**Kick-off: two-metre radio-controlled glider**

Our dealers want a ready-built glider drone for experienced club pilots who have a slope or a field but no runway. It has no motor. One person throws it by hand and lands it on its belly in grass. We expect to sell 150 a year. It is a premium product, so finish and repair matter more than the last saving in cost.

The look is agreed with the dealers and fixed:
- deep pointed pod with a dark canopy, running into a slim boom
- swept wing at mid height, without dihedral, with short upturned tips
- short swept fin and a gull-shaped T-tail
- glossy black outside
- silver trim under nose and wings, for display, which the owner takes off to fly

Targets:
- Span no more than 2.2 m. Taken apart, no piece is longer than 1.2 m, to fit a car.
- Flying mass 1,200 g.
- Stall below 9 m/s, so that a hand throw is enough.
- Pull-ups of 5 g, and full control up to 20 m/s.
- It flies straight with hands off in calm air.
- Left in the sun it may warm by 30 K. The elevator's trim may then shift by no more than 1 degree.
- The controls run for 2.5 hours on one charge of a two-cell, 7.4 V lithium pack of the kind dealers stock. The pilot is warned before it runs flat.
- It works with six-channel 2.4 GHz transmitters and does something safe if the signal is lost.
- Rigged at the field in 5 minutes with one screwdriver.
- A dealer can change any servo, the rudder or the tailplane without cutting the skin.
- It survives repeated belly landings on grass.

Processes and suppliers are open. Please come back with a layout, the load cases and a plain statement of anything that misses.

**Design reasoning**

**What the throw and the pull-up ask for**

I start with the wing, because stall speed and car length both hang on it. I take a span of 2,000 mm with a chord of 260 mm at the root, tapering to 111 mm. That gives about 0.37 m². At 1.2 kg, 5 g puts 29 N on each wing. Gliders gain weight as they are drawn, so I size for 33 N, which covers 1.35 kg. The lift acts about 470 mm from the centreline.

Control loads come from 20 m/s, a dynamic pressure of 245 Pa. An aileron 375 mm long with a mean chord of 38 mm and a moment coefficient of 0.3 needs 245 × 0.014 × 0.038 × 0.3 = 0.04 N m. For the elevator, 346 mm wide with 31 mm behind its hinge, the same sum gives 0.024 N m, and I take 0.03. For the rudder I allow 0.01 N m.

**A wing that comes off**

A one-piece wing would be lighter at the middle, but at 2 m it breaks the 1.2 m limit. So there are two wings on a carbon tube of 12 mm outside and 10 mm bore, 399 mm long. Taken right to the centreline, the moment is 33 × 0.47 = 15.5 N m. The tube's section modulus is 88 mm³, so it sees 177 MPa, under a third of the 600 MPa that carbon with lengthwise fibres bears at least in compression.

The tube slides 140 mm into a glass-epoxy sleeve in each wing. At the root the moment is 33 × 0.41 = 13.5 N m. The root rib and the outer of two short ribs stand 137 mm apart, so they pass it to the spar as a pair of forces of about 100 N. Two 4 mm aluminium pins, 130 mm apart, stop the wing from twisting. A laminate tongue enters the root fairing, and a nylon M3 screw locks it from below.

The spar is a 1.5 mm plywood web between carbon strips of 6 × 0.8 mm. Their centres are 25.9 mm apart at the root. If they carried all 13.5 N m, each would take 520 N, or 109 MPa.

For the surface I weigh hand-laid glass against formed sheet. Glass is the lighter route, but six large shells a glider make 900 lay-ups a year. I choose ASA, vacuum-formed in hollow tools so that the outside takes the tool's shape: 0.48 mm on the wing and 0.5 mm on the fuselage. Sheet that thin would wrinkle on its own, so the wing skins are bonded to bought, hot-wire-cut polystyrene cores of 20 kg/m³. The price is mass: about 0.61 m² of skin at 0.48 mm is 0.31 kg.

**Keeping trim in the sun**

The usual place for the tail servos is the pod, with long rods down the boom. That keeps weight forward. But ASA grows about 0.09 mm per metre per kelvin. Over 750 mm and 30 K, a free boom gains 2.0 mm and a steel rod 0.3 mm. The difference, on the elevator's 19 mm lever, is about 5 degrees. Wood glued along the seams would hold part of that back, but I can't count on it for a limit of 1 degree.

So both servos go into the tail. The elevator servo sits on the foot of the tail saddle, a nylon post up the fin, and drives a nylon link of 129 mm beside that post. Link and post grow alike. What remains is mostly the two 20 mm steel studs in the link: 40 × 0.00009 × 30 = 0.11 mm, or 0.3 degrees. The rudder servo turns the rudder's stock directly through a splined coupler and is its foot bearing.

This costs ballast. Moving 18 g back by 750 mm takes about 30 g more in the nose, 440 mm ahead of the balance point. Seven 8 g washers sit on an M5 screw there, with thread left for three more. The silver nose piece sits about as far forward, and taking it off moves the balance point back, so the washers are still to be set with the trim off.

**Torque at the surfaces**

I let a servo hold a third of its stall torque continuously.
- **Ailerons:** 0.2 N m stall, a 12 mm arm and a 15 mm horn. The throw is 30 degrees up and 10 down, so the arm leans 12 degrees forward at neutral and swings about evenly. The ratio stays near 1.2 or better, which gives 0.08 N m against 0.04.
- **Elevator:** 0.3 N m stall. The ratio is 1.6 at neutral and about 1.4 at its worst end, so 0.14 N m against 0.03.
- **Rudder:** direct, 0.1 N m against 0.01.

Each aileron turns on a 1 mm steel wire in three laminate lugs. The middle lug locates it lengthwise, so it can grow both ways in the sun.

**Inside the pod**

The two fuselage halves meet on the centre plane. A plywood keel, spine and nose strip, each 3 mm thick, back that seam. Formers notch into the keel and spine. One former stands 240 mm behind the nose, over the lowest part of the belly, and leads landing loads into both sides. A nylon strip of 8 × 1.5 mm covers the belly seam for 870 mm and takes the wear. Two thin nylon doublers stiffen the belly where the hand holds it.

Under the canopy lie the pack, the switch, the regulator board and the receiver. The canopy hooks in with a tongue and closes on magnets. The board makes 5.5 V at up to 5 A. Four servos at 1 A stall draw 4 A, and each has its own resettable fuse, meant to cut off a shorted one so that the others recover. The receiver reports pack voltage for the pilot's warning and has a fail-safe setting.

The fixed look leaves a short fin behind a deep pod, and no dihedral. I could enlarge the fin, but the brief closes that. I choose a receiver with a three-axis gyro, which damps yaw and holds heading. Straight flight therefore depends on electronics.

The servo leads run forward through a 12 mm eye in each ring former that they pass, all four together at the two front ones, so they can be laid before the shells close. Each aileron lead has a plug at the wing root, with slack folded in the wing so that it can be joined by hand.

**Making 150 a year**

Flat wooden parts are laser-cut birch plywood, which needs no tooling, and their notches place them for gluing. Fairings, tips, ailerons, tail surfaces, hatches and the canopy frame are PA12 printed from powder. They are hollow and curved, and at 150 a year a mould for each would be hard to repay. Horns and lugs are laser-cut laminate with drilled pin holes. Servos, receiver, tubes, strips and cores are bought.

**Closing it up, and opening it again**

Each wing is built in its lower skin: cap, web, cores, ribs, sleeve and hinged aileron, then the upper skin and tip. The fuselage frame is glued in the open with its leads in place. The left half, frame and right half then go together, followed by skid, fairings and sleeve. Radio parts enter through the canopy, and the tail servos through a hatch on the left of the boom. The tailplane lifts off with elevator and link after two M3 screws and the lower clevis are undone. With the tailplane off, the rudder comes out once its servo is lowered and its wire twisted out. Six nylon M3 screws hold the silver trim, two at the nose and four under the wings, so the owner can take it off to fly.

**Against the brief**

- Span: met, 2,000 mm. Longest piece: met, 1,086 mm with the tail on.
- Mass: missed. The pieces come to an estimated 1.34 kg, trim included, and glue and paint add about 70 g, so about 1.4 kg, and slightly less with the trim off. The formed skins and nose ballast are the main causes. To reach 1,200 g, the six large shells, still ASA in the model that follows, must be replaced by hand-laid glass before release, at the price of those 900 lay-ups a year. A laminate that saves the 200 g and still stands the loads has to be worked out.
- Stall: 7.8 m/s at 1.4 kg and a lift coefficient of 1.0. Met on paper, to be flown.
- 5 g: at 1.4 kg each wing sees 34.3 N, the joiner 184 MPa and the caps 113 MPa, against 600 MPa. Met for joiner and caps, if the tube is ordered with lengthwise fibres. The sleeves, ribs and glue joints are to be load-tested, and so is the skin under load and sun together, at up to an estimated 0.36% strain, 0.27% of it from the sun alone.
- Control at 20 m/s: servo torque met at both ends of travel; response and freedom from flutter are to be flown.
- Hands-off flight: to be tested, with the gyro. Before that, the yaw stability that this fin gives without it has to be worked out. If it is too low, the dealers must be asked for a larger fin.
- Trim in the sun: about 0.3 degrees by calculation with ASA shells. A glass fin hardly grows and holds the post back, while the link, less its 40 mm of steel, gains 89 × 0.00009 × 30 = 0.24 mm, or up to 0.7 degrees. To be tested with the glass shells.
- Running time: 13.3 Wh at an estimated average of 4 W is 3.3 hours, or 2.7 hours on 80% of the pack. That is under a tenth to spare on a guess, so 2.5 hours isn't shown. The average is to be measured in flight; above 4.2 W it takes a larger pack. Low-voltage warning: met at 7 V, on a transmitter that shows telemetry.
- Transmitter and fail-safe: the receiver provides both. Its match with the dealers' transmitters and the safe descent are to be tested.
- Rigging in 5 minutes: to be timed, with pack, canopy and the trim's six screws. The wings take one tube, two plugs and two screws. One screwdriver: met, as wing and trim screws are all M3 with the same recess.
- Service: met for all servos, rudder and tailplane. An aileron's wire is glued in, so a broken aileron means wing repair.
- Belly landings: to be tested, once the landing load on keel and formers, still missing here, is worked out.
- Look: shape, dark canopy and removable silver trim are drawn as agreed. Whether formed ASA and painted PA12 match in gloss has to be settled on a finished sample.
- Cost: not costed.

design.py (build123d, millimetres) builds the pieces and their assembly, and ends with product, the parts list, where each made piece names the folder of its shop programs. Its other words: bodies: what moves as one, the first standing still; joins: how the copies of a body hold; joints: a tree, each at 0 in the pose drawn; loops: pins that close a linkage; cables: drawn only; order: each copy with the way it comes from, and how far; show: about six seconds of the product at work; yearly: how many are made in a year; spec: the ratings, loads, sizes and flows of such a product; drives: what moves each axis; balances: it walks, flies, swims or balances. Part 1 of 3:

FILE: design.py
"""A radio-controlled glider with a swept wing, upturned tips and a gull T-tail.

The nose is at x = 0 and points to +x; the left wing lies at +y. Handed pieces are drawn left and mirrored."""

import math
from bisect import bisect
from functools import cache

from build123d import *


# ---------------------------------------------------------------- outer form

# Fuselage: x, half width, keel, crown, height of the widest line
HULL = [(0, 1.5, 65.5, 69.5, 67.5), (-4, 4.5, 61, 74, 67), (-12, 9, 53.5, 81, 65), (-30, 16, 42, 93, 62), (-65, 27, 29, 111.5, 59),
        (-110, 37, 17, 129.5, 59), (-170, 46, 7.5, 148, 59), (-215, 49.5, 4.5, 160.5, 59), (-250, 50, 4, 164.5, 59), (-300, 49, 5, 158, 59),
        (-380, 45.5, 8, 146, 59), (-480, 40.5, 11.5, 132, 59), (-600, 35, 14.5, 117.5, 60), (-750, 29.5, 20, 105.5, 61),
        (-880, 25, 26.5, 99, 62), (-970, 20.5, 34, 92.5, 63), (-1020, 16.5, 41.5, 86, 63), (-1040, 14.5, 45, 82.5, 63)]
HULL_FULLNESS = (2.4, 2.2)  # above and below the widest line; 2 is an ellipse
LENGTH, TAIL_ROUND = 1040, 4
CANOPY = [(-240, 185, 0), (-209, 63, 35), (-79, 63, 38), (-61, 145, 0)]  # side outline: x, z, corner radius

# Fin: z, leading edge, trailing edge, half thickness
FIN = [(78, -872, -1033, 10), (90, -884, -1036, 8.5), (103, -901, -1040, 7.5), (126, -936, -1049, 7), (151, -972, -1060, 6.5),
       (166, -983, -1067, 6.2), (182, -987, -1075, 6)]
FIN_TOP = FIN[-1][0]
FIN_BLEND, FIN_BLEND_RUN, FIN_TOE = 2.2, 2, 9  # the fin's foot spreads into the boom: sideways, its rise, and forward

# Wing, in its own frame: x = 0 at the root's leading edge, z = 0 on the chord plane
WING_AT, INCIDENCE = (-336, 0, 67), 1.5
SPAN, ROOT_Y, TIP_Y = 2000, 60, 972
ROOT_CHORD, FRONT_SWEEP, BACK_SWEEP = 260, 0.29, 0.127  # sweeps in mm for each mm of span
ROOT_DEPTH, TIP_DEPTH = (16, 12), (7.2, 5.4)  # above and below the chord plane
WING_TAPER, TAIL_TAPER = 0.7, 0.4  # how much a section thins toward its trailing edge
CREST = 0.31  # share of the chord at which the wing is deepest
FLARE_FRONT, FLARE_BACK, FLARE_RUN = 3, 12, 35  # the edges curve out toward the fairing
FAIRING_FRONT, FAIRING_BACK, FAIRING_RISE, FAIRING_WEB = 14, 38, 11, 1.5
WINGLET_RISE, WINGLET_RAKE, WINGLET_WASHOUT = 40, 0.3, 4

# Tailplane: y, leading edge, trailing edge, their heights, half thickness
TAILPLANE = [(0, -977, -1086, 194, 194, 5), (12, -979, -1086, 193.5, 193.5, 5), (50, -987.5, -1086, 188.5, 188.5, 4.8), (80, -994, -1086, 185.5, 185.5, 4.5),
             (108, -999, -1086, 184, 184, 4.2), (135, -1001, -1086, 185.5, 185, 4), (158, -1001, -1086, 189, 192, 3.6), (171, -1001, -1086, 191, 199, 3)]

# ---------------------------------------------------------------- walls and fits, all

HULL_WALL, FIN_WALL, WING_WALL, CANOPY_WALL = 0.5, 0.43, 0.48, 0.5
PRINT_WALL, TAIL_WALL, EDGE_FLAT = 0.85, 0.85, 0.2
SEAM_BEAD, SIDE_PLAY = 0.15, 0.12  # room for glue along the seam, and beside the frame so that the seam closes first
SEAM, BOND, FORMER_BOND, PLAY = 0.09, 0.19, 0.18, 0.1  # a shell's edge stops short of the parting; bond lines on a shell's inside; a close fit
SLOT_PLAY = 0.3  # round a tab or pin that is lined up, then bonded, in a laser-cut or sintered seat
HULL_INSIDE, WING_INSIDE = HULL_WALL + BOND, WING_WALL + BOND
PLY, THIN_PLY, LAMINATE = 3, 1.5, 1.5
RELIEF_ANGLE = 30
RELIEF = math.tan(math.radians(RELIEF_ANGLE))
INSERT_D, INSERT_HOLE, INSERT_LENGTH = 4, 3.96, 4  # heat-set insert M3, drawn at the root of its knurl
M2_HOLE, M3_HOLE, TAPPING_PILOT, POWDER_HOLE = 2.2, 3.4, 1.7, 4

# ---------------------------------------------------------------- wing inside

RIBS_Y, RIB_NOSE, RIB_TAIL = (ROOT_Y, 130, 197), 14, 12  # the two short ribs tie the sleeve to the spar, and reach so far past each
SPAR_Y, CAP_WIDTH, CAP_THICK, CAP_BEAD, HALVING_Z = (60.8, 962), 6, 0.8, 0.15, 1.5  # a cap lies that much deeper at the tip, where the skin curves most over it
RIB_WINDOW_AT, RIB_WINDOW = (-197, 0.7), (42, 6)  # lightens the root rib behind its rear pin
SPAR_TENON = (-4, 7)  # through the root rib: bottom, top
JOINER_AT, JOINER_D, JOINER_BORE, JOINER_LENGTH = (-126, 2), 12, 10, 399  # x and z in the wing's frame
SLEEVE_D, SLEEVE_BORE, SLEEVE_DEPTH = 13.2, 12.1, 140
FRONT_PIN_AT, REAR_PIN_AT, PIN_D, PIN_LENGTH, PIN_CHAMFER, PIN_COLLAR, PIN_BOSS_D = (-35, 1), (-165, 1), 4, 15, 0.5, (10, 1.5), 7
WING_TONGUE_AT, WING_TONGUE, WING_TONGUE_HEAD, WING_SCREW_Y, SCREW_WELL = (-58, 1), (12, 13), (18, 4), 52.5, 6.2  # tongue and its head: width, reach
WING_TONGUE_SLOT = 2.2  # the tongue is bonded in it with the wing rigged, so that it lines up with the fairing
PLUG_AT, PLUG_SIZE, PLUG_PITCH = (-146, 1), (2.6, 8, 12), 2.54  # three-pin servo plug
LEAD_WAY, LEAD_BAY = 9, (21, 12, 45)  # the lead's tunnel; room for its slack at each end: width, height, length
TIP_SPIGOT = 7

# Aileron, whose hinge frame has x forward and y outboard along the wire
AILERON_Y, AILERON_SHARE, AILERON_RANGE = (545, 915), 0.75, (-10, 30)
AILERON_NOSE, AILERON_BEVEL, AILERON_GAP, AILERON_END_GAP = 1.6, 15, 0.3, 1.2
AILERON_WIRE, LUG_Y, REAR_SPAR_X, LUG_TAB = 1, (14, 187, 360), 4, (-3, -0.2)
LUG_PLAY, KNUCKLE_PLAY = (1.2, 0.35, 1.2), 0.4  # each side: the middle lug locates the aileron, which grows in the sun; the tail's lugs
AILERON_HORN, AILERON_ARM, AILERON_ARM_LEAN, HORN_Y, HORN_TAB = 15, 12, 12, 30, (-15, -3.5, -3.5)  # tab: back, front, top
HATCH_AT, HATCH_SIZE, HATCH_CORNER, HATCH_THICK, HATCH_SCREWS, HATCH_SERVO_X = (47, 43), (38.5, 52), 2, 1, (28, 44), 6
HATCH_GAP, HATCH_RIM, HATCH_SLOT, SERVO_BLOCK = 0.45, (6, 9), (31, 5.8), (6, 12, 8)
BAY_LEAD = (-20.5, 7)  # x and z, in the hatch's frame, at which the lead passes the servo

# Servos: body length, width, depth below the flange, height above it, top of the gear case, hole pitch
WING_SERVO, TAIL_SERVO = (23, 12, 15.5, 5, 8.5, 28), (23.5, 8, 11, 4, 5.8, 28.5)
WING_SPLINE, TAIL_SPLINE, SPLINE_TEETH = (4.8, 3.4, 4.8), (3.9, 2.7, 3.7), 20  # diameter, its top and the arm's top over the gear case
FLANGE, SIDE_LUG, GROMMET = 2, 1.2, (4.4, 1.5, 2.4)
LINK_PIN, LINK_HOLE, CLEVIS_LENGTH = 1.6, 1.65, 16

# ---------------------------------------------------------------- fuselage inside

NOSE_FORMER_X, TRAY_FORMER_X, LANDING_FORMER_X, FRONT_FORMER_X, GRIP_FORMER_X, REAR_FORMER_X, GUIDES_X = -47, -144, -240, -320, -505, -600, (-430, -725, -840)  # front faces
FORMER_RING, TRAY_FORMER_TOP, KEEL_DEPTH, KEEL_X, SPINE_X = 8, 52, 7, (-116, -992), (-244, -890)
STRIP_DEPTH, NOSE_STRIP_X, FIN_STRIP_Z = 5, (-76, -54), (94, 158)  # behind the seam at the nose (its lower and upper end) and up the fin
GRIP_X, GRIP_TOP = (-455, -565), 54  # where the hand holds it for the throw
BATTERY_TRAY_Z, RADIO_TRAY_Z, NOSE_TAB, TRAY_TAB = 48, 30, 8, 20  # top faces; widths of the tabs
BATTERY_X, BATTERY_SIZE, STRAPS_X, STRAP_WIDTH = -106, (73, 35, 19), (-90, -122), 10
BALANCE_PLUG = (7.5, 9.8, 4)  # JST XH, three poles
BATTERY_STOP_X, BATTERY_STOP = -66, (24, 8, 12)  # front face; width, height, width of its tab
BALLAST_Z, BALLAST_WASHER, BALLAST_COUNT, BALLAST_SCREW = 77, (30, 5.3, 1.5), 7, 25  # the screw has room for three washers more
BALLAST_HEAD, BALLAST_PLATE_D = 8, 20  # the screw's head across flats
BOARD_AT, BOARD_SIZE, BOARD_CORNER, BOARD_THICK, BOARD_SCREWS, STANDOFF = (-187, 0), (52, 44), 2, 1.6, (45, 37), 6  # a finger fits before and behind the battery plug
BOARD_PLUGS = {"battery": (21, 6), "switch": (20.5, -7), "receiver": (3, -18.9), "left aileron": (-19.5, 8), "elevator": (-19.5, 3),
               "rudder": (-19.5, -2), "right aileron": (-19.5, -7)}  # middles, on the board
# Plugs on the board: size, poles, pitch, how far the body lies beside the pins, and its height over the board. The XT30's nose is left off
RECEIVER_PLUG, SWITCH_PLUG, BATTERY_PLUG, HEADER_BASE = ((14.3, 2.9, 7), 7, 2, -0.55, 1), ((6.3, 5.2, 13), 2, 3.96, 1.4, 1), ((10.2, 5.2, 9), 2, 5, 0, 10.1), 2.6
SWITCH_AT, SWITCH_BUSH, BRACKET_SIZE = (TRAY_FORMER_X, -29, 72), 6, (14, 8)  # bracket: width, width of its tab
RECEIVER_AT, RECEIVER_SIZE, AERIAL_SIZE = (-227, -8), (20, 35, 9), (30, 5.5, 1)
LEAD_EYE_Z, LEAD_EYE, FORMER_BAR = 48, 12, 8  # a servo plug passes the eye beside the other leads
SILL_WIDTH, SILL_DEPTH, FRAME_DEPTH, CANOPY_GAP, TONGUE = 5, 3.6, 4, 0.4, (12, 7)  # tongue: width, reach
MAGNET_AT, MAGNET_SIZE = (-172, 39), (4, 2)
SKID_X, SKID_WIDTH, SKID_THICK = (-150, -1020), 8, 1.5

# Rudder, whose frame has z up its hinge and x forward, elevator and their linkage
RUDDER_AT, RUDDER_LEAN, RUDDER_RANGE, RUDDER_FOOT, RUDDER_NOSE, FIN_EDGE = (-1011, 0, 88), 22, (-25, 25), 92, 4, 3
RUDDER_FOOT_GAP, FIN_AT_RUDDER = 1.3, 5.2  # the fin's half thickness at its edge
RUDDER_WIRE, RUDDER_WIRE_Z, RUDDER_WIRE_SEAT, RUDDER_LUG_Z, LUG_THICK = 1.5, (78.5, 103.5), 1.55, 88, 3  # a drop of glue holds the wire in the rudder; pliers twist it out by its proud end
STOCK_D, STOCK_Z, STOCK_STUB, COUPLER_LENGTH, HUB_GAP = 7, (-3, 8), (5, 4.5, 5), 9, 0.4  # stub: diameter, across its flat, length
POST_X, POST_TOP, LEG_X, CHEEK_Y, CHEEK_HIGH = (5, 8), 175, (4.3, 9), (-10.5, -4), 6
PLUG_SHELF_X, PLUG_SHELF_Z, TAIL_PLUGS_Y = (-984, -974), (46, 48), (0.5, 9)  # the plugs mate at the shelf's rear edge
FIN_POST_X, FIN_POST_WEB, FIN_POST_POCKET, BOOM_RING, BOOM_WINDOW_Z = (33.5, 45.5), 1.2, 6.8, 4, (43, 79)
TAIL_HATCH, TAIL_HATCH_CORNER, TAIL_HATCH_GAP = ((-1028, 48), (-949.5, 45), (-964, 81), (-1030, 80)), 4, 0.4  # x and z of its corners, on the left side
TAIL_HATCH_SCREWS, TAIL_HATCH_SINK, TAIL_HATCH_PAD, TAPPING_BOSS = ((-1024, 74.5), (-961.5, 63)), 2.2, 3.4, (5.2, 7)  # depths under the skin
ELEVATOR_AT, ELEVATOR_RANGE, ELEVATOR_NOSE, ELEVATOR_GAP, ELEVATOR_LUG_Y = (-1055, 0, 188.5), (-18, 18), 12.5, 0.6, 50
ELEVATOR_PIN, ELEVATOR_HORN, ELEVATOR_HORN_TAB = (1.5, 16), (22, -3), (-4, 8, 7.5)  # from the hinge; tab: back, front, top
ELEVATOR_BEARING, ELEVATOR_ARM, LINK_Y = 1.55, 12, 1.8
RISING_LINK, RISING_ROD_D, RISING_ROD_END, LINK_STUD = 129, 4.5, 19, 20  # from pin to pin; the rod ends so far short of each
SADDLE_Z, SADDLE_BACK, LINK_WAY = (174, 188.5), -1041, (-1027, 5.3, 23, 197)  # link way: front end, width, its reach ahead of the rudder's hinge, top
TAIL_SCREWS_X, TAIL_DOWEL_X, TAIL_SCREW_Z = (-997, -1019), -1008, 196

# ---------------------------------------------------------------- ornaments: inert trim, which is unscrewed for flight

ORNAMENT_TIPS, ORNAMENT_D, ORNAMENT_POINT = ((-339, 180, 36), (-353, 235, 36)), 20, 9
ORNAMENT_LENGTH, ORNAMENT_SCREW, ORNAMENT_PEG, ORNAMENT_PAD = 84, -54, -68, 10.5  # behind the point
MOUNT_PEG = (3, 2)  # two of them place the mount on the wing: diameter, depth
NOSE_RODS, NOSE_ROD_D = ((-9, 19), (-7, 10.5)), 8  # x of the end, z
NOSE_BOX, NOSE_BODY_X, NOSE_RIBS_X = (-114, -70, 15, 8), (-116, -57), (-82, -93, -104)  # box: back, front, width, height
NOSE_SCREWS, NOSE_SCREW_Z, NOSE_BLOCK_TOP = ((-82, 3.2), (-102, -3.2)), 15, 31

# ---------------------------------------------------------------- curves and lofted bodies


def between(rows, at):
    """The row of a table at any place along its first column, on a smooth curve through the given rows."""
    rows = sorted(rows)
    k = min(max(bisect([r[0] for r in rows], at) - 1, 0), len(rows) - 2)

    def slope(i, c):
        before, after = [(rows[j + 1][c] - rows[j][c]) / (rows[j + 1][0] - rows[j][0]) for j in (max(i - 1, 0), min(i, len(rows) - 2))]
        a, b = rows[i][0] - rows[max(i - 1, 0)][0], rows[min(i + 1, len(rows) - 1)][0] - rows[i][0]
        return (before * b + after * a) / (a + b)

    h = rows[k + 1][0] - rows[k][0]
    t = (at - rows[k][0]) / h
    return [(1 + 2 * t) * (1 - t) ** 2 * rows[k][c] + t * t * (3 - 2 * t) * rows[k + 1][c] + h * t * (1 - t) * ((1 - t) * slope(k, c) - t * slope(k + 1, c))
            for c in range(1, len(rows[0]))]


def curve(points, closed=False):
    """A spline with one step of its parameter from point to point, so that sections match in a loft."""
    return Edge.make_spline([Vector(p) for p in points], periodic=closed, parameters=list(range(len(points) + closed)))


def ring(*runs):
    """A closed wire: a spline through each run of points, and straight lines from run to run."""
    edges = []
    for run, after in zip(runs, runs[1:] + runs[:1]):
        if len(run) > 1:
            edges.append(curve(run))
        if (Vector(run[-1]) - Vector(after[0])).length > 1e-6:
            edges.append(Edge.make_line(run[-1], after[0]))
    return Wire(edges)


def hull_row(x, wall=0.0):
    """Half width, keel, crown and widest line of the fuselage at x, that far inside its skin."""
    row, ahead = between(HULL, x), between(HULL, x + 0.1)
    width, keel, crown = (v + way * wall * math.hypot(1, (a - v) / 0.1) for v, a, way in zip(row, ahead, (-1, 1, -1)))
    return width - SIDE_PLAY * (wall >= HULL_INSIDE), keel, crown, row[3]


def hull_points(x, wall=0.0, less=0.0, count=28):
    """The fuselage's section at x, from the right side over the crown and back under the keel."""
    width, keel, crown, widest = hull_row(x, wall)
    points = []
    for k in range(count):
        c, s = -math.cos(2 * math.pi * k / count), math.sin(2 * math.pi * k / count)
        n, high = (HULL_FULLNESS[0], crown - widest) if s > 0 else (HULL_FULLNESS[1], widest - keel)
        r = (abs(c) ** n + abs(s) ** n) ** (-1 / n)
        points.append((x, (width - less) * r * c, widest + (high - less) * r * s))
    return points


def graded(start, end, first, growth, most):
    """Stations whose step grows from first up to most: a loft through sudden changes of step bulges."""
    runs = [0.0]
    while runs[-1] < abs(end - start):
        runs.append(runs[-1] + min(first + growth * runs[-1], most))
    return [start + (end - start) * run / runs[-1] for run in runs]


@cache
def hull(wall=0.0, front=0, back=-LENGTH):
    """The fuselage as one solid, that far inside its skin; front and back give a stretch of it."""
    section = lambda x, less=0.0: Wire([curve(hull_points(x, wall, less), True)])
    stations = [x for x in graded(-max(wall - 0.05, 0), TAIL_ROUND - LENGTH, 2.5, 0.2, 22) if back <= x <= front]
    body = Solid.make_loft([section(x) for x in stations])
    if back > -LENGTH:
        return body
    r, last = TAIL_ROUND - wall, math.radians(70)
    end = [section(stations[-1] - r * math.sin(last * k / 3) / math.sin(last), r * (1 - math.cos(last * k / 3))) for k in range(4)]
    return body.fuse(Solid.make_loft(end)).solid()


def depth(s, taper):
    """Depth of an aerofoil at the share s of its chord; 1 at its crest."""
    crest = (2 + 3 * taper - math.sqrt((2 + 3 * taper) ** 2 - 16 * taper)) / (8 * taper)
    shape = lambda v: math.sqrt(max(v * (1 - v), 0)) * (1 - taper * v)
    return shape(s) / shape(crest)


def foil_point(front, back, high, angle, wall, taper):
    """A point (x, height) of one side of an aerofoil, that far inside it: angle 0 is the nose, pi the tail."""
    at = lambda a: (front + (back - front) * (1 - math.cos(a)) / 2, math.copysign(high, math.sin(a)) * depth((1 - math.cos(a)) / 2, taper))
    (x, h), (x0, h0), (x1, h1) = at(angle), at(angle - 1e-4), at(angle + 1e-4)
    run = math.hypot(x1 - x0, h1 - h0)
    return x - wall * (h1 - h0) / run, h + wall * (x1 - x0) / run


def foil(front, back, high, wall=0.0, taper=WING_TAPER, first=0.0, last=1.0, count=16, floor=SEAM):
    """One side of an aerofoil from nose to tail, or between two shares of its chord. It ends where it comes down to floor."""
    def end(outer):
        inner = 1.2
        for _ in range(30):
            middle = (inner + outer) / 2
            inner, outer = (middle, outer) if foil_point(front, back, high, middle, wall, taper)[1] > floor else (inner, middle)
        return inner

    a, b = max(end(0), math.acos(1 - 2 * first)), min(end(math.pi), math.acos(1 - 2 * last))
    points = [foil_point(front, back, high, a + (b - a) * k / count, wall, taper) for k in range(count + 1)]
    return [(x, floor if h < floor + 1e-3 else h) for x, h in points]


def foil_wire(place, front, back, above, below, wall=0.0, taper=WING_TAPER):
    """A whole aerofoil with a small flat at each edge; place turns (x, height) into a point in space."""
    top, bottom = (foil(front, back, high, wall, taper, floor=EDGE_FLAT / 2) for high in (above, below))
    return ring([place(x, h) for x, h in top], [place(x, -h) for x, h in bottom[::-1]])


def wing_row(y):
    """Leading edge, trailing edge and the depths above and below the chord plane at y."""
    out, flare = y - ROOT_Y, math.exp((ROOT_Y - y) / FLARE_RUN)
    return (-FRONT_SWEEP * out + FLARE_FRONT * flare, -ROOT_CHORD - BACK_SWEEP * out - FLARE_BACK * flare,
            *(a + (b - a) * out / (TIP_Y - ROOT_Y) for a, b in zip(ROOT_DEPTH, TIP_DEPTH)))


def wing_point(y, s, side=0):
    """The point at the share s of the chord: on the upper skin (1), the lower skin (-1) or the chord plane (0)."""
    front, back, above, below = wing_row(y)
    return Vector(front + (back - front) * s, y, side * (above if side > 0 else below) * depth(s, WING_TAPER))


WING_STATIONS = graded(ROOT_Y + SEAM, TIP_Y - SEAM, 15, 0.15, 25)


def wing_section(y, wall=0.0):
    return foil_wire(lambda x, h: (x, y, h), *wing_row(y), wall)


@cache
def wing(start, end, wall=0.0):
    """A stretch of the left wing outside its flare, that far inside the skin."""
    return Solid.make_loft([wing_section(y, wall) for y in (start, end)], True)


def fairing_body(wall=0.0):
    """The blend from the wing's root into the fuselage's side, in the wing's frame."""
    front, back, above, below = wing_row(ROOT_Y)
    near, far = (hull_row(WING_AT[0] + x)[0] - 5 for x in (0, -ROOT_CHORD))
    wires = []
    for t in (0, 0.2, 0.4, 0.55, 0.7, 0.82, 0.92, 1):
        rise, thick = FAIRING_RISE * t ** 4, wall * math.hypot(1, 2.2 * t ** 3)
        place = lambda x, h: (x, ROOT_Y + t * (near + (near - far) * x / ROOT_CHORD - ROOT_Y), h)
        wires.append(foil_wire(place, front + FAIRING_FRONT * (0.4 * t + 0.6 * t ** 4), back - FAIRING_BACK * (0.3 * t + 0.7 * t ** 3), above + rise, below + rise, thick))
    return Solid.make_loft(wires)


def tip_body(wall=0.0):
    """The upturned tip: sections from its nose to its blunt, raked back, in the wing's frame."""
    front, back, above, below = wing_row(TIP_Y)
    wide, wires = SPAN / 2 - TIP_Y, []
    for s in (0.003, 0.015, 0.04, 0.08, 0.14, 0.22, 0.32, 0.44, 0.56, 0.68, 0.79, 0.88, 0.945, 0.985):
        if wall and not 0.05 < s < 0.98:
            continue
        up, down = above * depth(s, WING_TAPER), -below * depth(s, WING_TAPER)
        top = max(WINGLET_RISE * math.sin(math.pi / 2 * s) ** 0.75, 1.6 * up)
        rise, out, lift = top - up, wide * (0.86 + 0.14 * min(8 * s, 1) ** 0.5), WINGLET_WASHOUT * (2 * s - 1)
        points = [(0, up), (0.22 * out, up + 0.02 * rise), (0.45 * out, up + 0.18 * rise), (0.6 * out, up + 0.55 * rise), (0.73 * out, up + 0.93 * rise),
                  (0.85 * out, down + 0.98 * (top - down)), (0.96 * out, down + 0.75 * (top - down)), (out, down + 0.45 * (top - down)),
                  (0.97 * out, down + 0.15 * (top - down)), (0.8 * out, down + 0.02 * (top - down)), (0.4 * out, down), (0, down)]
        points = [(u, v + lift * (u / out) ** 2 * (1 - s * (v - down) / (top - down))) for u, v in points]
        if wall:
            ways = [(Vector(b) - Vector(a)).normalized() for a, b in zip(points[:1] + points, points[1:] + points[-1:])]
            points = [(max(u + wall * w.Y, wall), v - wall * w.X) for (u, v), w in zip(points, ways)]
        wires.append(ring([(front + (back - front) * s - WINGLET_RAKE * s * s * v, TIP_Y + u, v) for u, v in points]))
    return Solid.make_loft(wires)


def fin_row(z):
    """Leading edge, trailing edge and half thickness of the fin at the height z; its toe runs forward into the boom's crown."""
    front, back, half = between(FIN, z)
    return front + FIN_TOE * 2 / (1 + math.exp((z - hull_row(FIN[1][1])[2]) / FIN_BLEND_RUN)), back, half


def fin_side(z, wall=0.0, floor=EDGE_FLAT / 2):
    """One side of the fin's section, that far inside its skin."""
    front, back, half = fin_row(z)
    lean = math.hypot(1, fin_row(z + 0.5)[0] - fin_row(z - 0.5)[0]) - 1
    over = lambda x, h: z + wall * (wall > FIN_WALL) - hull_height(x, h, 1)
    return [(x, h + (h - floor) / half * FIN_BLEND * 2 / (1 + math.exp(over(max(x, TAIL_ROUND - LENGTH), h) / FIN_BLEND_RUN)))
            for x, h in foil(front - wall * lean, back, half, wall, TAIL_TAPER, floor=floor)]


@cache
def fin(wall=0.0, top=FIN_TOP):
    """The fin from inside the boom up to top, that far inside its skin."""
    heights = [top - run for run in graded(top - FIN[0][0], 0, 1.5, 0.06, 7)]
    return Solid.make_loft([ring([(x, h, z) for x, h in side], [(x, -h, z) for x, h in side[::-1]]) for z in heights for side in [fin_side(z, wall)]])


@cache
def tailplane(wall=0.0):
    """The gull tailplane with its elevator as one solid, that far inside its skin."""
    rows = [(-r[0], *r[1:]) for r in TAILPLANE[1:]] + TAILPLANE
    half_span, wires = TAILPLANE[-1][0], []
    stations = graded(half_span + 2, 0, 2, 0.3, 10)[2 * bool(wall):]
    for y in sorted({round(way * y, 3) for y in stations for way in (1, -1)}):
        front, back, z0, z1, half = between(rows, y)
        less = max(abs(y) - half_span + 2, 0) ** 2 / 16
        thick = wall * math.hypot(1, between(rows, y + 1)[3] - z1)
        wires.append(foil_wire(lambda x, h: (x, y, z0 + (z1 - z0) * (x - front) / (back - front) + h), front - 4 * less, back + 3 * less, half - 1.5 * less, half - 1.5 * less, thick, TAIL_TAPER))
    return Solid.make_loft(wires)


def skin_height(x, y, side, wall=0.0):
    """Height of the upper (1) or lower (-1) wing skin at x, y, or of a place that far inside it."""
    front, back, above, below = wing_row(y)
    high = lambda v: (above if side > 0 else below) * depth((v - front) / (back - front), WING_TAPER)
    return side * (high(x) - wall * math.hypot(1, high(x + 0.5) - high(x - 0.5)))


def hull_width(x, z, wall=0.0):
    """Half width of the fuselage at x and the height z."""
    width, keel, crown, widest = hull_row(x, wall)
    n, end = (HULL_FULLNESS[0], crown) if z > widest else (HULL_FULLNESS[1], keel)
    return width * (1 - ((widest - z) / (widest - end)) ** n) ** (1 / n)


def hull_height(x, y, side, wall=0.0):
    """Height of the fuselage's top (1) or bottom (-1) at x and y."""
    width, keel, crown, widest = hull_row(x, wall)
    n, end = (HULL_FULLNESS[0], crown) if side > 0 else (HULL_FULLNESS[1], keel)
    return widest + (end - widest) * (1 - (y / width) ** n) ** (1 / n)


def block(x, y, z, place=Location()):
    """A box between pairs of x, y and z."""
    return place * Solid.make_box(*(abs(b - a) for a, b in (x, y, z)), Plane((min(x), min(y), min(z))))


def rod(d, start, end, place=Location()):
    """A cylinder between two points."""
    way = Vector(end) - Vector(start)
    return place * Solid.make_cylinder(d / 2, way.length, Plane(start, z_dir=way))


def both_ways(size):
    return -size / 2, size / 2


ALL = (-1200, 1200)

# ---------------------------------------------------------------- frames and linkage points


def frame(origin, x, z):
    """A placing with its x along x, and its z as near to z as that allows."""
    x = Vector(x).normalized()
    return Plane(origin, x_dir=x, z_dir=Vector(z) - x * Vector(z).dot(x)).location


def spot(place, *point):
    return (place * Pos(*point)).position


def heading(place, *way):
    return spot(place, *way) - place.position


def across(v):
    return Vector(v.X, -v.Y, v.Z)


def on_right(place, thick=None):
    """The place on the right side that mirrors one on the left. A flat piece of that thickness is turned over."""
    if thick is not None:
        place = place * Pos(0, 0, thick) * Rot(180, 0, 0)
    return frame(across(place.position), across(heading(place, 1, 0, 0)), across(heading(place, 0, 0, 1)))


def pair(*places, thick=None):
    """The left places, then the right ones."""
    return [*places, *(on_right(p, thick) for p in places)]


def arm_middle(spline):
    return spline[2] - LAMINATE / 2


UPRIGHT = Rot(90, 0, 0)  # stands a flat piece up: its y is up and its thickness runs to -y
WING = Pos(WING_AT) * Rot(0, -INCIDENCE, 0)
SPAR_ENDS = [Vector(-FRONT_SWEEP * (y - ROOT_Y) * (1 - CREST) - (ROOT_CHORD + BACK_SWEEP * (y - ROOT_Y)) * CREST, y, 0) for y in SPAR_Y]
SPAR_WAY = (SPAR_ENDS[1] - SPAR_ENDS[0]).normalized()
SPAR_LENGTH = round((SPAR_ENDS[1] - SPAR_ENDS[0]).length)
SPAR = frame(SPAR_ENDS[0], SPAR_WAY, (0, 0, 1))
HINGE_ENDS = [wing_point(y, AILERON_SHARE, 1) - Vector(0, 0, AILERON_NOSE) for y in AILERON_Y]
AILERON_LENGTH = round((HINGE_ENDS[1] - HINGE_ENDS[0]).length)
REAR_SPAR_ENDS = -9, AILERON_LENGTH + 1
HINGE = frame(HINGE_ENDS[0], HINGE_ENDS[1] - HINGE_ENDS[0], (0, 0, 1)) * Rot(0, 0, -90)


def hinge_height(x, y, side, wall=0.0):
    """skin_height in the aileron's hinge frame."""
    p = spot(HINGE, x, y, 0)
    return skin_height(p.X, p.Y, side, wall) - p.Z


HATCH_TILT = math.degrees(math.atan((hinge_height(HATCH_AT[0] - 10, HATCH_AT[1], -1) - hinge_height(HATCH_AT[0] + 10, HATCH_AT[1], -1)) / 20))
HATCH = HINGE * Pos(*HATCH_AT, hinge_height(*HATCH_AT, -1) - BOND) * Rot(0, HATCH_TILT, 0)
AILERON_SERVO = WING * HATCH * Pos(HATCH_SERVO_X, HORN_Y - HATCH_AT[1] + WING_SERVO[4] + arm_middle(WING_SPLINE), HATCH_THICK + WING_SERVO[1] / 2) * UPRIGHT
AILERON_OUTPUT = AILERON_SERVO * Pos(0, 0, WING_SERVO[4]) * Rot(0, 0, AILERON_ARM_LEAN - 90)
AILERON_AXIS = heading(WING * HINGE, 0, 1, 0)
AILERON_PINS = spot(AILERON_OUTPUT, AILERON_ARM, 0, arm_middle(WING_SPLINE)), spot(WING * HINGE, 0, HORN_Y, -AILERON_HORN)

RUDDER = Pos(RUDDER_AT) * Rot(0, -RUDDER_LEAN, 0)
RUDDER_AXIS = heading(RUDDER, 0, 0, 1)
RUDDER_OUTPUT = RUDDER * Pos(0, 0, STOCK_Z[0] - COUPLER_LENGTH - HUB_GAP)  # the servo turns the stock directly, and is its foot bearing
ELEVATOR = Pos(ELEVATOR_AT)
HORN_PIN = spot(ELEVATOR, ELEVATOR_HORN[0], LINK_Y, ELEVATOR_HORN[1])
RISING_PINS = HORN_PIN - RUDDER_AXIS * RISING_LINK, HORN_PIN  # the link lies parallel to the fin spar
ELEVATOR_OUTPUT = frame(RISING_PINS[0] + heading(RUDDER, ELEVATOR_ARM, -arm_middle(TAIL_SPLINE), 0), RUDDER_AXIS, (0, 1, 0))
ELEVATOR_SERVO, RUDDER_SERVO = (output * Pos(0, 0, -TAIL_SERVO[4]) for output in (ELEVATOR_OUTPUT, RUDDER_OUTPUT))
WING_SCREW = Pos(WING_TONGUE_AT[0], WING_SCREW_Y, WING_TONGUE_AT[1])  # in the wing's frame, amid the tongue
SWITCH = frame(SWITCH_AT, (0, 1, 0), (1, 0, 0))
BOARD = Pos(*BOARD_AT, RADIO_TRAY_Z + STANDOFF)


def ahead_of_rudder(ahead, z):
    """The point (x, z) that lies so far ahead of the rudder's hinge, square to it."""
    lean = math.radians(RUDDER_LEAN)
    return RUDDER_AT[0] + ahead / math.cos(lean) - (z - RUDDER_AT[2]) * math.tan(lean), z


def in_wing(at, y):
    """The place of something that lies spanwise at (x, z) of the wing's frame; its z points outboard."""
    return WING * Pos(at[0], y, at[1]) * Rot(-90, 0, 0)


def corners(pitch):
    return [(x, y) for x in both_ways(pitch[0]) for y in both_ways(pitch[1])]


def servo_holes(servo):
    return [(servo[1] - servo[0]) / 2 + x for x in both_ways(servo[5])]


def side_lugs(y):
    """The places of the rudder servo's two screws on its own case, at y; their z points to the left."""
    return [Pos(x, y, (TAIL_SERVO[3] - TAIL_SERVO[2]) / 2) * Rot(-90, 0, 0) for x in servo_holes(TAIL_SERVO)]


# ---------------------------------------------------------------- fuselage shells


def canopy_outline(grow=0.0):
    """The canopy's opening seen from the side."""
    with BuildSketch(Plane.XZ) as outline:
        Polygon(*(c[:2] for c in CANOPY), align=None)
        for x, z, radius in CANOPY[1:3]:
            fillet(outline.vertices().sort_by_distance((x, z, 0))[0], radius)
        if grow:
            offset(amount=grow, kind=Kind.INTERSECTION)
    return outline.sketch.face()


@cache
def canopy_room(grow=0.0):
    return Solid.extrude(Pos(0, -80, 0) * canopy_outline(grow), (0, 160, 0))


def opening(path):
    """What a cone cuts from inside a shell when its point follows that level polygon; the relieved edge gives a control surface's nose room."""
    point = path[0].Z
    mouth = Face(Wire.make_polygon([(p.X, p.Y, 0) for p in path]).offset_2d(abs(point) * RELIEF))
    if mouth.normal_at().Z * point < 0:
        mouth = -mouth
    return Solid.extrude_taper(mouth, (0, 0, point - math.copysign(0.5, point)), RELIEF_ANGLE)


def rudder_path():
    """The way of the cone's point round the rudder's bay, lying flat: y is the height."""
    foot, top = RUDDER_FOOT - RUDDER_FOOT_GAP, FIN_TOP + 5
    point, inset = FIN_AT_RUDDER + 1.3, 1.3 * RELIEF
    edge = lambda z: ahead_of_rudder(FIN_EDGE - inset, z)[0]
    return [Vector(x, z, -point) for x, z in ((edge(top), top), (edge(foot + inset), foot + inset), (between(FIN, foot)[1] - 6, foot + point * RELIEF), (FIN[-1][2] - 25, top))]


def tail_hatch_outline(grow=0.0):
    """The opening through which both tail servos, their plugs and the elevator link are reached, seen from the side."""
    with BuildSketch(Plane.XZ) as outline:
        Polygon(*TAIL_HATCH, align=None)
        fillet(outline.vertices(), TAIL_HATCH_CORNER)
        if grow:
            offset(amount=grow)
    return outline.sketch.face()


def tail_hatch_room(grow=0.0):
    return Solid.extrude(tail_hatch_outline(grow), (0, 40, 0))


SIDE_HOLES = [(JOINER_AT, SLEEVE_D + SLOT_PLAY), (PLUG_AT, LEAD_EYE)]  # sleeve, aileron lead


@cache
def fuselage_shell():
    with BuildPart() as shell:
        add(hull())
        add(fin())
        add(hull(HULL_WALL), mode=Mode.SUBTRACT)
        add(fin(FIN_WALL, FIN_TOP + 2), mode=Mode.SUBTRACT)
        split(bisect_by=Plane.XZ.offset(-SEAM), keep=Keep.BOTTOM)
        add(canopy_room(), mode=Mode.SUBTRACT)
        add(UPRIGHT * opening(rudder_path()), mode=Mode.SUBTRACT)
        for at, d in SIDE_HOLES:
            add(rod(d, (0, 0, 0), (0, 0, ROOT_Y), in_wing(at, 0)), mode=Mode.SUBTRACT)
    return shell.part


def fuselage_half(side):
    x, y = NOSE_SCREWS[side < 0]
    with BuildPart() as half:
        add(fuselage_shell())
        if side < 0:
            mirror(about=Plane.XZ, mode=Mode.REPLACE)
        else:
            add(tail_hatch_room(), mode=Mode.SUBTRACT)
        add(rod(M3_HOLE, (x, y, 0), (x, y, NOSE_BLOCK_TOP)), mode=Mode.SUBTRACT)
    return half.part


def make_left_fuselage_half():
    return fuselage_half(1)


def make_right_fuselage_half():
    return fuselage_half(-1)


def make_canopy():
    with BuildPart() as canopy:
        add(hull())
        add(canopy_room(-CANOPY_GAP), mode=Mode.INTERSECT)
        add(pod(CANOPY_WALL), mode=Mode.SUBTRACT)
    return canopy.part


def pod(wall):
    return hull(wall, -22, -300)


def magnet_lugs(z, way):
    """Two lugs on the level part of the canopy's rim, from z up (1) or down (-1), and the pockets of their magnets."""
    x, y = MAGNET_AT
    lugs = [block((x - 4, x + 4), (side * (y - 3.5), side * (y + 5.5)), (z, z + way * 3.2)) for side in (1, -1)]
    pockets = [rod(MAGNET_SIZE[0] + SLOT_PLAY, (x, side * y, z), (x, side * y, z + way * MAGNET_SIZE[1])) for side in (1, -1)]
    return lugs, pockets


SILL_Z = CANOPY[1][1]


def make_canopy_sill():
    lugs, pockets = magnet_lugs(SILL_Z, -1)
    with BuildPart() as sill:
        add(pod(HULL_INSIDE))
        add(canopy_room(SILL_WIDTH), mode=Mode.INTERSECT)
        add(canopy_room(), mode=Mode.SUBTRACT)
        add(pod(SILL_DEPTH), mode=Mode.SUBTRACT)
        add(lugs)
        add(pockets, mode=Mode.SUBTRACT)
    return sill.part


def make_canopy_frame():
    lugs, pockets = magnet_lugs(SILL_Z, 1)
    (x0, z0, _), (x1, z1, _) = CANOPY[2:]
    front = x0 + (x1 - x0) * (hull_row(x1 - 7)[2] - z0) / (z1 - z0)
    deck = lambda x, wall: (x, hull_row(x, wall)[2])
    under = SILL_DEPTH + 1.6
    with BuildPart() as hoop:
        add(pod(CANOPY_WALL + BOND))
        add(canopy_room(-CANOPY_GAP), mode=Mode.INTERSECT)
        add(canopy_room(-SILL_WIDTH), mode=Mode.SUBTRACT)
        add(pod(FRAME_DEPTH), mode=Mode.SUBTRACT)
        add(lugs)
        with BuildSketch(Plane.YZ.offset(MAGNET_AT[0])):  # two guides drop between the sill's lugs and take the side load
            Polygon(*((MAGNET_AT[1] - y, SILL_Z + z) for y, z in ((3, 0), (3, 3.2), (5.5, 3.2), (5.5, -3.2), (4.7, -3.2), (3.9, -1.8), (3.9, 0))), align=None)
            mirror(about=Plane.YZ)
        extrude(amount=4, both=True)
        add(pockets, mode=Mode.SUBTRACT)
        with BuildSketch(Plane.XZ):  # the tongue hooks under the sill's front hoop
            Polygon(deck(front - 6, 2.2), deck(front - 7, under + 2), deck(front + TONGUE[1] - 2, under + 2), deck(front + TONGUE[1] - 1, under),
                    deck(front - 2.5, under), deck(front - 2, 2.2), align=None)
        extrude(amount=TONGUE[0] / 2, both=True)
    return hoop.part


@cache
def make_left_fairing():
    """In the wing's frame. Its end wall takes the sleeve, both root pins, the wing's tongue and the aileron's socket. The wing screw goes up a well from below."""
    along = lambda at, d, y0, y1=ROOT_Y: rod(d, (at[0], y0, at[1]), (at[0], y1, at[1]))
    webs = [block([x + d for d in both_ways(FAIRING_WEB)], ALL, ALL) for x, _ in (FRONT_PIN_AT, JOINER_AT, REAR_PIN_AT)]
    webs.append(block(both_ways(SCREW_WELL + 3), (-SCREW_WELL / 2 - 1.5, ROOT_Y), ALL, WING_SCREW))
    slot, top, face = (WING_TONGUE[0] + 2 * SLOT_PLAY, LAMINATE + 2 * SLOT_PLAY), LAMINATE / 2, ROOT_Y - WING_SCREW_Y
    middle = WING_SCREW * Pos(0, 0, -SLOT_PLAY)  # the screw clamps the tongue to the slot's roof
    with BuildPart() as fairing:
        add(fairing_body())
        add((fairing_body(PRINT_WALL) & block(ALL, (0, ROOT_Y - 1.2), ALL)).cut(*webs), mode=Mode.SUBTRACT)
        add([along(JOINER_AT, SLEEVE_D + 3, 30), *(along(at, PIN_BOSS_D, ROOT_Y - PIN_LENGTH + PLY) for at in (FRONT_PIN_AT, REAR_PIN_AT))])
        add(block(both_ways(slot[0] + 3), (-SCREW_WELL / 2 - 1.5, face), both_ways(slot[1] + 3), middle))
        add(block(both_ways(PLUG_SIZE[0] + 2.4), (ROOT_Y - 7, ROOT_Y), both_ways(PLUG_SIZE[1] + 2.4), Pos(PLUG_AT[0], 0, PLUG_AT[1])))
        add(WING.inverse() * hull(-PLAY, -275, -750), mode=Mode.SUBTRACT)
        add([along(JOINER_AT, SLEEVE_D + SLOT_PLAY, 0), along(FRONT_PIN_AT, PIN_D + SLOT_PLAY, 0), along(REAR_PIN_AT, PIN_D + SLOT_PLAY, 0)], mode=Mode.SUBTRACT)
        add(block(both_ways(PLUG_SIZE[0] + SLOT_PLAY), (0, ROOT_Y), both_ways(PLUG_SIZE[1] + SLOT_PLAY), Pos(PLUG_AT[0], 0, PLUG_AT[1])), mode=Mode.SUBTRACT)
        add(block(both_ways(slot[0]), (-WING_SCREW_Y, face), both_ways(slot[1]), middle), mode=Mode.SUBTRACT)
        with BuildSketch(Plane(middle * Pos(0, face, 0) * UPRIGHT)):
            Rectangle(slot[0] + 2 * PIN_CHAMFER, slot[1] + 2 * PIN_CHAMFER)
        extrude(amount=2 * PIN_CHAMFER, taper=RELIEF_ANGLE, mode=Mode.SUBTRACT)
        add([rod(SCREW_WELL, (0, 0, -30), (0, 0, 0), WING_SCREW), rod(INSERT_HOLE, (0, 0, 0), (0, 0, top + INSERT_LENGTH + 3), WING_SCREW)], mode=Mode.SUBTRACT)
    return fairing.part


def mirrored(left):
    with BuildPart() as right:
        add(left)
        mirror(about=Plane.XZ, mode=Mode.REPLACE)
    return right.part


def make_right_fairing():
    return mirrored(make_left_fairing())


def make_belly_skid():
    """A nylon wear strip, bent to the belly and bonded over the seam from behind the nose to near the boom's end."""
    with BuildPart() as strip:
        add(hull(-SKID_THICK))
        add(block(SKID_X, both_ways(SKID_WIDTH), (0, HULL[-1][4])), mode=Mode.INTERSECT)
        add(hull(-0.02), mode=Mode.SUBTRACT)
    return strip.part


@cache
def make_left_grip_doubler():
    """It lines the belly under the wing, from beside the keel up behind the fairing. Two beads place it on the grip former."""
    inside = lambda depth: hull(HULL_INSIDE + depth, GRIP_X[0] + 50, GRIP_X[1] - 50)
    beads = [block((x, x + way), ALL, ALL) for x, way in ((GRIP_FORMER_X + SLOT_PLAY / 2, 1), (GRIP_FORMER_X - THIN_PLY - SLOT_PLAY / 2, -1))]
    with BuildPart() as doubler:
        add(inside(0))
        add(block(GRIP_X, (SKID_WIDTH / 2, ROOT_Y), (0, GRIP_TOP)), mode=Mode.INTERSECT)
        add([inside(PRINT_WALL).cut(*beads), inside(PRINT_WALL + 1.5)], mode=Mode.SUBTRACT)
    return doubler.part


def make_right_grip_doubler():
    return mirrored(make_left_grip_doubler())


# ---------------------------------------------------------------- fuselage frame: flat pieces lie on z = 0


def hull_face(x, wall):
    """The fuselage's section laid flat: its x is the fuselage's y, its y the height."""
    return Face(Wire([curve([(y, z) for _, y, z in hull_points(x, wall)], True)]))


def former_place(x, thick=PLY):
    return frame((x - thick, 0, 0), (0, 1, 0), (1, 0, 0))


def halving(x, line):
    """Height at which a former at x and the keel (1) or the spine (2) are halved into each other."""
    return hull_row(x, HULL_INSIDE)[line] + (KEEL_DEPTH / 2 if line == 1 else -KEEL_DEPTH / 2)


def patch(x, y):
    """A flat rectangle between pairs of x and y."""
    return Face(Wire.make_polygon([(min(x), min(y)), (max(x), min(y)), (max(x), max(y)), (min(x), max(y))]))


def tray_slot(top, width):
    return patch(both_ways(width + SLOT_PLAY), (top - PLY - SLOT_PLAY / 2, top + SLOT_PLAY / 2))


def make_nose_former():
    with BuildPart() as former:
        with BuildSketch():
            add(hull_face(NOSE_FORMER_X, HULL_WALL + BOND / 2))
            add(tray_slot(BATTERY_TRAY_Z, NOSE_TAB), mode=Mode.SUBTRACT)
            for side, end in ((-1, 0), (1, FIN_TOP)):
                add(patch(both_ways(PLY + SLOT_PLAY), (end, hull_height(NOSE_FORMER_X, 0, side, HULL_INSIDE + STRIP_DEPTH + PLAY))), mode=Mode.SUBTRACT)
            with Locations((0, BALLAST_Z)):
                Circle(BALLAST_WASHER[1] / 2, mode=Mode.SUBTRACT)
        extrude(amount=PLY, dir=(0, 0, 1))
    return former.part


def make_nose_strip():
    """It backs the seam round the nose, and lies in two notches of the nose former."""
    def line(side, wall, y, tip):
        return [(x, hull_height(x, y, side, wall)) for x in graded(tip, NOSE_STRIP_X[side > 0], 1, 0.2, 8)]

    outer, inner = ([line(side, wall, y, tip) for side in (1, -1)] for wall, y, tip in ((HULL_INSIDE, PLY / 2, -2.5), (HULL_INSIDE + STRIP_DEPTH, 0, -12)))
    with BuildPart() as strip:
        with BuildSketch():
            add(Face(ring(outer[0], inner[0][::-1], inner[1], outer[1][::-1])))
        extrude(amount=PLY, dir=(0, 0, 1))
    return strip.part


def make_ballast_plate():
    """Bonded ahead of the nose former, it keeps the ballast screw's head from turning."""
    with BuildPart() as plate:
        with BuildSketch():
            Circle(BALLAST_PLATE_D / 2)
            RegularPolygon((BALLAST_HEAD + SLOT_PLAY) / 2, 6, major_radius=False, mode=Mode.SUBTRACT)
        extrude(amount=PLY)
    return plate.part


def low_former(x, *trays):
    """A bulkhead in the belly that carries trays and stands on the keel."""
    with BuildPart() as former:
        with BuildSketch():
            add(hull_face(x, HULL_WALL + FORMER_BOND))
            add(patch(ALL, (hull_row(x, HULL_INSIDE + SEAM_BEAD)[1], TRAY_FORMER_TOP)), mode=Mode.INTERSECT)
            add([tray_slot(top, TRAY_TAB) for top in trays], mode=Mode.SUBTRACT)
            add(patch(both_ways(PLY + SLOT_PLAY), (0, halving(x, 1))), mode=Mode.SUBTRACT)
            with Locations([(y, (BATTERY_TRAY_Z + RADIO_TRAY_Z) / 2) for y in both_ways(hull_row(x)[0] + 5)]):
                Circle(7, mode=Mode.SUBTRACT)
        extrude(amount=PLY, dir=(0, 0, 1))
    return former.part


def make_tray_former():
    return low_former(TRAY_FORMER_X, BATTERY_TRAY_Z, RADIO_TRAY_Z)


def make_landing_former():
    """It stands over the belly's lowest point, and leads the landing shock from the keel into both sides."""
    return low_former(LANDING_FORMER_X, RADIO_TRAY_Z)


def ring_former(x, thick, lined=False):
    """A ring notched for keel and spine. A bar across it props the sides, and has an eye for the leads. lined: it stands in the grip doublers."""
    section = lambda depth: hull_face(x - thick, HULL_INSIDE + depth)
    with BuildPart() as former:
        with BuildSketch():
            add(section((FORMER_BOND - BOND) * (thick < PLY)))
            if lined:
                add(patch(ALL, (0, GRIP_TOP + SLOT_PLAY)) - section(PRINT_WALL + PLAY), mode=Mode.SUBTRACT)
            add(section(FORMER_RING - (thick < PLY and not lined)) - patch(ALL, [LEAD_EYE_Z + z for z in both_ways(FORMER_BAR)]), mode=Mode.SUBTRACT)
            add([patch(both_ways(PLY + SLOT_PLAY), (0, halving(x, 1))), patch(both_ways(PLY + SLOT_PLAY), (halving(x, 2), FIN_TOP))], mode=Mode.SUBTRACT)
            with Locations((0, LEAD_EYE_Z)):
                Circle((LEAD_EYE + FORMER_BAR) / 2)
                Circle(LEAD_EYE / 2, mode=Mode.SUBTRACT)
        extrude(amount=thick, dir=(0, 0, 1))
    return former.part


def make_front_former():
    return ring_former(FRONT_FORMER_X, PLY)


def make_grip_former():
    return ring_former(GRIP_FORMER_X, THIN_PLY, lined=True)

def make_rear_former():
    return ring_former(REAR_FORMER_X, PLY)


def make_front_guide():
    return ring_former(GUIDES_X[0], THIN_PLY)


def make_middle_guide():
    return ring_former(GUIDES_X[1], THIN_PLY)


def make_rear_guide():
    return ring_former(GUIDES_X[2], THIN_PLY)


FORMERS = [*((x, PLY) for x in (TRAY_FORMER_X, LANDING_FORMER_X, FRONT_FORMER_X, REAR_FORMER_X)), *((x, THIN_PLY) for x in (GRIP_FORMER_X, *GUIDES_X))]


def longeron(reach, line):
    """The keel (1) or the spine (2): it backs the seam of the two halves, and leaves room for a bead of glue. The spine runs on up the fin's leading edge."""
    way = 1 if line == 1 else -1
    xs = [reach[0] + (reach[1] - reach[0]) * k / 30 for k in range(31)]
    edge = [(x, hull_row(x, HULL_INSIDE + SEAM_BEAD * math.tanh(k / 2))[line]) for k, x in enumerate(xs[::way])][::way]
    with BuildPart() as strip:
        with BuildSketch():
            add(Face(ring(edge, [(x, z + way * KEEL_DEPTH) for x, z in edge[::-1]])))
            if line == 2:
                rise = [(fin_side(z, HULL_INSIDE, PLY / 2)[0][0], z) for z in graded(FIN_STRIP_Z[0], FIN_STRIP_Z[1], 4, 0.1, 8)]
                add(Face(ring(rise, [(x - STRIP_DEPTH / 2, z - STRIP_DEPTH) for x, z in rise[::-1]])))
            for x, thick in FORMERS:
                if reach[1] < x < reach[0]:
                    add(patch((x + SLOT_PLAY / 2, x - thick - SLOT_PLAY / 2), (halving(x, line), halving(x, line) + way * KEEL_DEPTH)), mode=Mode.SUBTRACT)
        extrude(amount=PLY, dir=(0, 0, 1))
    return strip.part


def make_keel():
    return longeron(KEEL_X, 1)


def make_spine():
    return longeron(SPINE_X, 2)


def tray_face(front, back, top, front_tab):
    """A tray that spans the fuselage between two formers, with a tab into each."""
    edge = [(x, hull_width(x, top - PLY, HULL_INSIDE)) for x in (front + (back - front) * k / 8 for k in range(9))]
    with BuildSketch() as tray:
        add(Face(ring(edge, [(x, -y) for x, y in edge[::-1]])))
        add([patch((front + PLY, front - 1), both_ways(front_tab)), patch((back + 1, back - PLY), both_ways(TRAY_TAB))])
    return tray.sketch


def make_battery_tray():
    with BuildPart() as tray:
        with BuildSketch():
            add(tray_face(NOSE_FORMER_X - PLY, TRAY_FORMER_X, BATTERY_TRAY_Z, NOSE_TAB))
            with Locations([(x, y) for x in STRAPS_X for y in both_ways(BATTERY_SIZE[1] + 1)]):
                SlotOverall(STRAP_WIDTH + 4, 3, mode=Mode.SUBTRACT)
            with Locations((BATTERY_X, 0)):
                SlotOverall(56, 18, mode=Mode.SUBTRACT)
            with Locations((BATTERY_STOP_X - PLY / 2, 0)):
                Rectangle(PLY + SLOT_PLAY, BATTERY_STOP[2] + SLOT_PLAY, mode=Mode.SUBTRACT)
            with Locations(SWITCH_AT[:2]):
                Rectangle(2 * PLY + SLOT_PLAY, BRACKET_SIZE[1] + SLOT_PLAY, mode=Mode.SUBTRACT)
        extrude(amount=PLY, dir=(0, 0, 1))
    return tray.part


def make_battery_stop():
    """It stands in the battery tray and takes the pack's weight in a hard landing; the tray former stops it behind."""
    wide, high, tab = BATTERY_STOP
    with BuildPart() as stop:
        with BuildSketch() as outline:
            add([patch(both_ways(wide), (0, high)), patch(both_ways(tab), (-PLY, 0))])
            fillet(outline.vertices().group_by(Axis.Y)[-1], 2)
        extrude(amount=PLY, dir=(0, 0, 1))
    return stop.part


BOARD_HOLES = [(BOARD_AT[0] + x, BOARD_AT[1] + y) for x, y in corners(BOARD_SCREWS)]


def make_radio_tray():
    with BuildPart() as tray:
        with BuildSketch():
            add(tray_face(TRAY_FORMER_X - PLY, LANDING_FORMER_X, RADIO_TRAY_Z, TRAY_TAB))
            with Locations(BOARD_HOLES):
                Circle(M2_HOLE / 2 + PLAY, mode=Mode.SUBTRACT)
            with Locations(BOARD_AT):
                RectangleRounded(34, 58, 8, mode=Mode.SUBTRACT)
        extrude(amount=PLY, dir=(0, 0, 1))
    return tray.part


def make_switch_bracket():
    """It stands in the battery tray, against the tray former; its hole is the origin."""
    wide, foot = BRACKET_SIZE[0], BATTERY_TRAY_Z - SWITCH_AT[2]
    with BuildPart() as bracket:
        with BuildSketch():
            Circle(wide / 2)
            add([patch(both_ways(wide), (foot, 0)), patch(both_ways(BRACKET_SIZE[1]), (foot - PLY, 0))])
            Circle((SWITCH_BUSH + SLOT_PLAY) / 2, mode=Mode.SUBTRACT)
        extrude(amount=PLY)
    return bracket.part


def make_regulator_board():
    with BuildPart() as board:
        with BuildSketch():
            RectangleRounded(*BOARD_SIZE, BOARD_CORNER)
            with Locations(corners(BOARD_SCREWS)):
                Circle(M2_HOLE / 2, mode=Mode.SUBTRACT)
        extrude(amount=BOARD_THICK)
    return board.part


# ---------------------------------------------------------------- wing, in the wing's frame


def opening_path(place, xs, ys, side):
    """The way of the cone's point round an opening in a wing skin."""
    high = lambda x, y: abs(skin_height(*tuple(spot(place, x, y, 0))[:2], side))
    rim = [(xs[j][i], ys[j], 1 - 2 * i, 1 - 2 * j) for i, j in ((0, 0), (1, 0), (1, 1), (0, 1))]
    point = round(max(high(x, y) for x, y, _, _ in rim) + 1.2, 1)
    insets = [(point - high(x, y)) * RELIEF for x, y, _, _ in rim]
    return [Vector(*tuple(spot(place, x + u * inset, y + v * inset, 0))[:2], side * point) for (x, y, u, v), inset in zip(rim, insets)]


def opening_paths(side):
    """The aileron's bay, and in the lower skin the servo hatch."""
    bay = [(-(1 - AILERON_SHARE) * (wing_row(y)[0] - wing_row(y)[1]) - 8, AILERON_NOSE + AILERON_GAP) for y in AILERON_Y]
    paths = [opening_path(HINGE, bay, (-AILERON_END_GAP, AILERON_LENGTH + AILERON_END_GAP), side)]
    return paths + [opening_path(HATCH, [both_ways(HATCH_SIZE[0] + 2 * HATCH_GAP)] * 2, both_ways(HATCH_SIZE[1] + 2 * HATCH_GAP), side)] * (side < 0)


def mount_peg_points():
    """Where the ornament mount's two pegs pass the lower skin."""
    first, second = (spot(WING.inverse(), x + (ORNAMENT_SCREW + ORNAMENT_PEG) / 2, y, z + ORNAMENT_PAD) for x, y, z in ORNAMENT_TIPS)
    return [Vector(p.X, p.Y, skin_height(p.X, p.Y, -1)) for p in (first + (second - first) * share for share in (0.2, 0.8))]


def mount_pegs(play=0.0):
    return [rod(MOUNT_PEG[0] + play, p - Vector(0, 0, 0.8), p + Vector(0, 0, MOUNT_PEG[1] + play)) for p in mount_peg_points()]


@cache
def wing_skin(side):
    """The upper (1) or the lower (-1) skin of the left wing."""
    def section(y):
        front, back, *high = wing_row(y)
        outer, inner = ([(x, y, side * h) for x, h in foil(front, back, high[side < 0], wall)] for wall in (0, WING_WALL))
        return ring(outer, inner[::-1])

    with BuildPart() as skin:
        add(Solid.make_loft([section(y) for y in WING_STATIONS]))
        add([opening(path) for path in opening_paths(side)], mode=Mode.SUBTRACT)
        if side < 0:
            add(mount_pegs(SLOT_PLAY), mode=Mode.SUBTRACT)
    return skin.part


def make_left_upper_skin():
    return wing_skin(1)


def make_left_lower_skin():
    return wing_skin(-1)


def make_right_upper_skin():
    return mirrored(wing_skin(1))


def make_right_lower_skin():
    return mirrored(wing_skin(-1))


def spar_x(y):
    return SPAR_ENDS[0].X + (y - SPAR_Y[0]) * SPAR_WAY.X / SPAR_WAY.Y


def web_edge(y, side):
    """Height of the shear web's upper (1) or lower (-1) edge, on which a cap lies."""
    return side * (wing_row(y)[2 + (side < 0)] - WING_INSIDE - CAP_THICK - CAP_BEAD * (y - ROOT_Y) / (TIP_Y - ROOT_Y))


def cap_place(side):
    start, end = (p + Vector(0, 0, web_edge(p.Y, side) + side * CAP_THICK / 2) for p in SPAR_ENDS)
    return frame(start, end - start, (0, 0, 1))


def oblique(width, thick):
    """Width of a slot through that thickness for a member that crosses at the spar's sweep."""
    return (width + thick * abs(SPAR_WAY.X)) / SPAR_WAY.Y + 2 * PLAY


def rib_reach(y):
    """Front and rear end of the short rib at y."""
    return spar_x(y) + RIB_NOSE, JOINER_AT[0] - RIB_TAIL
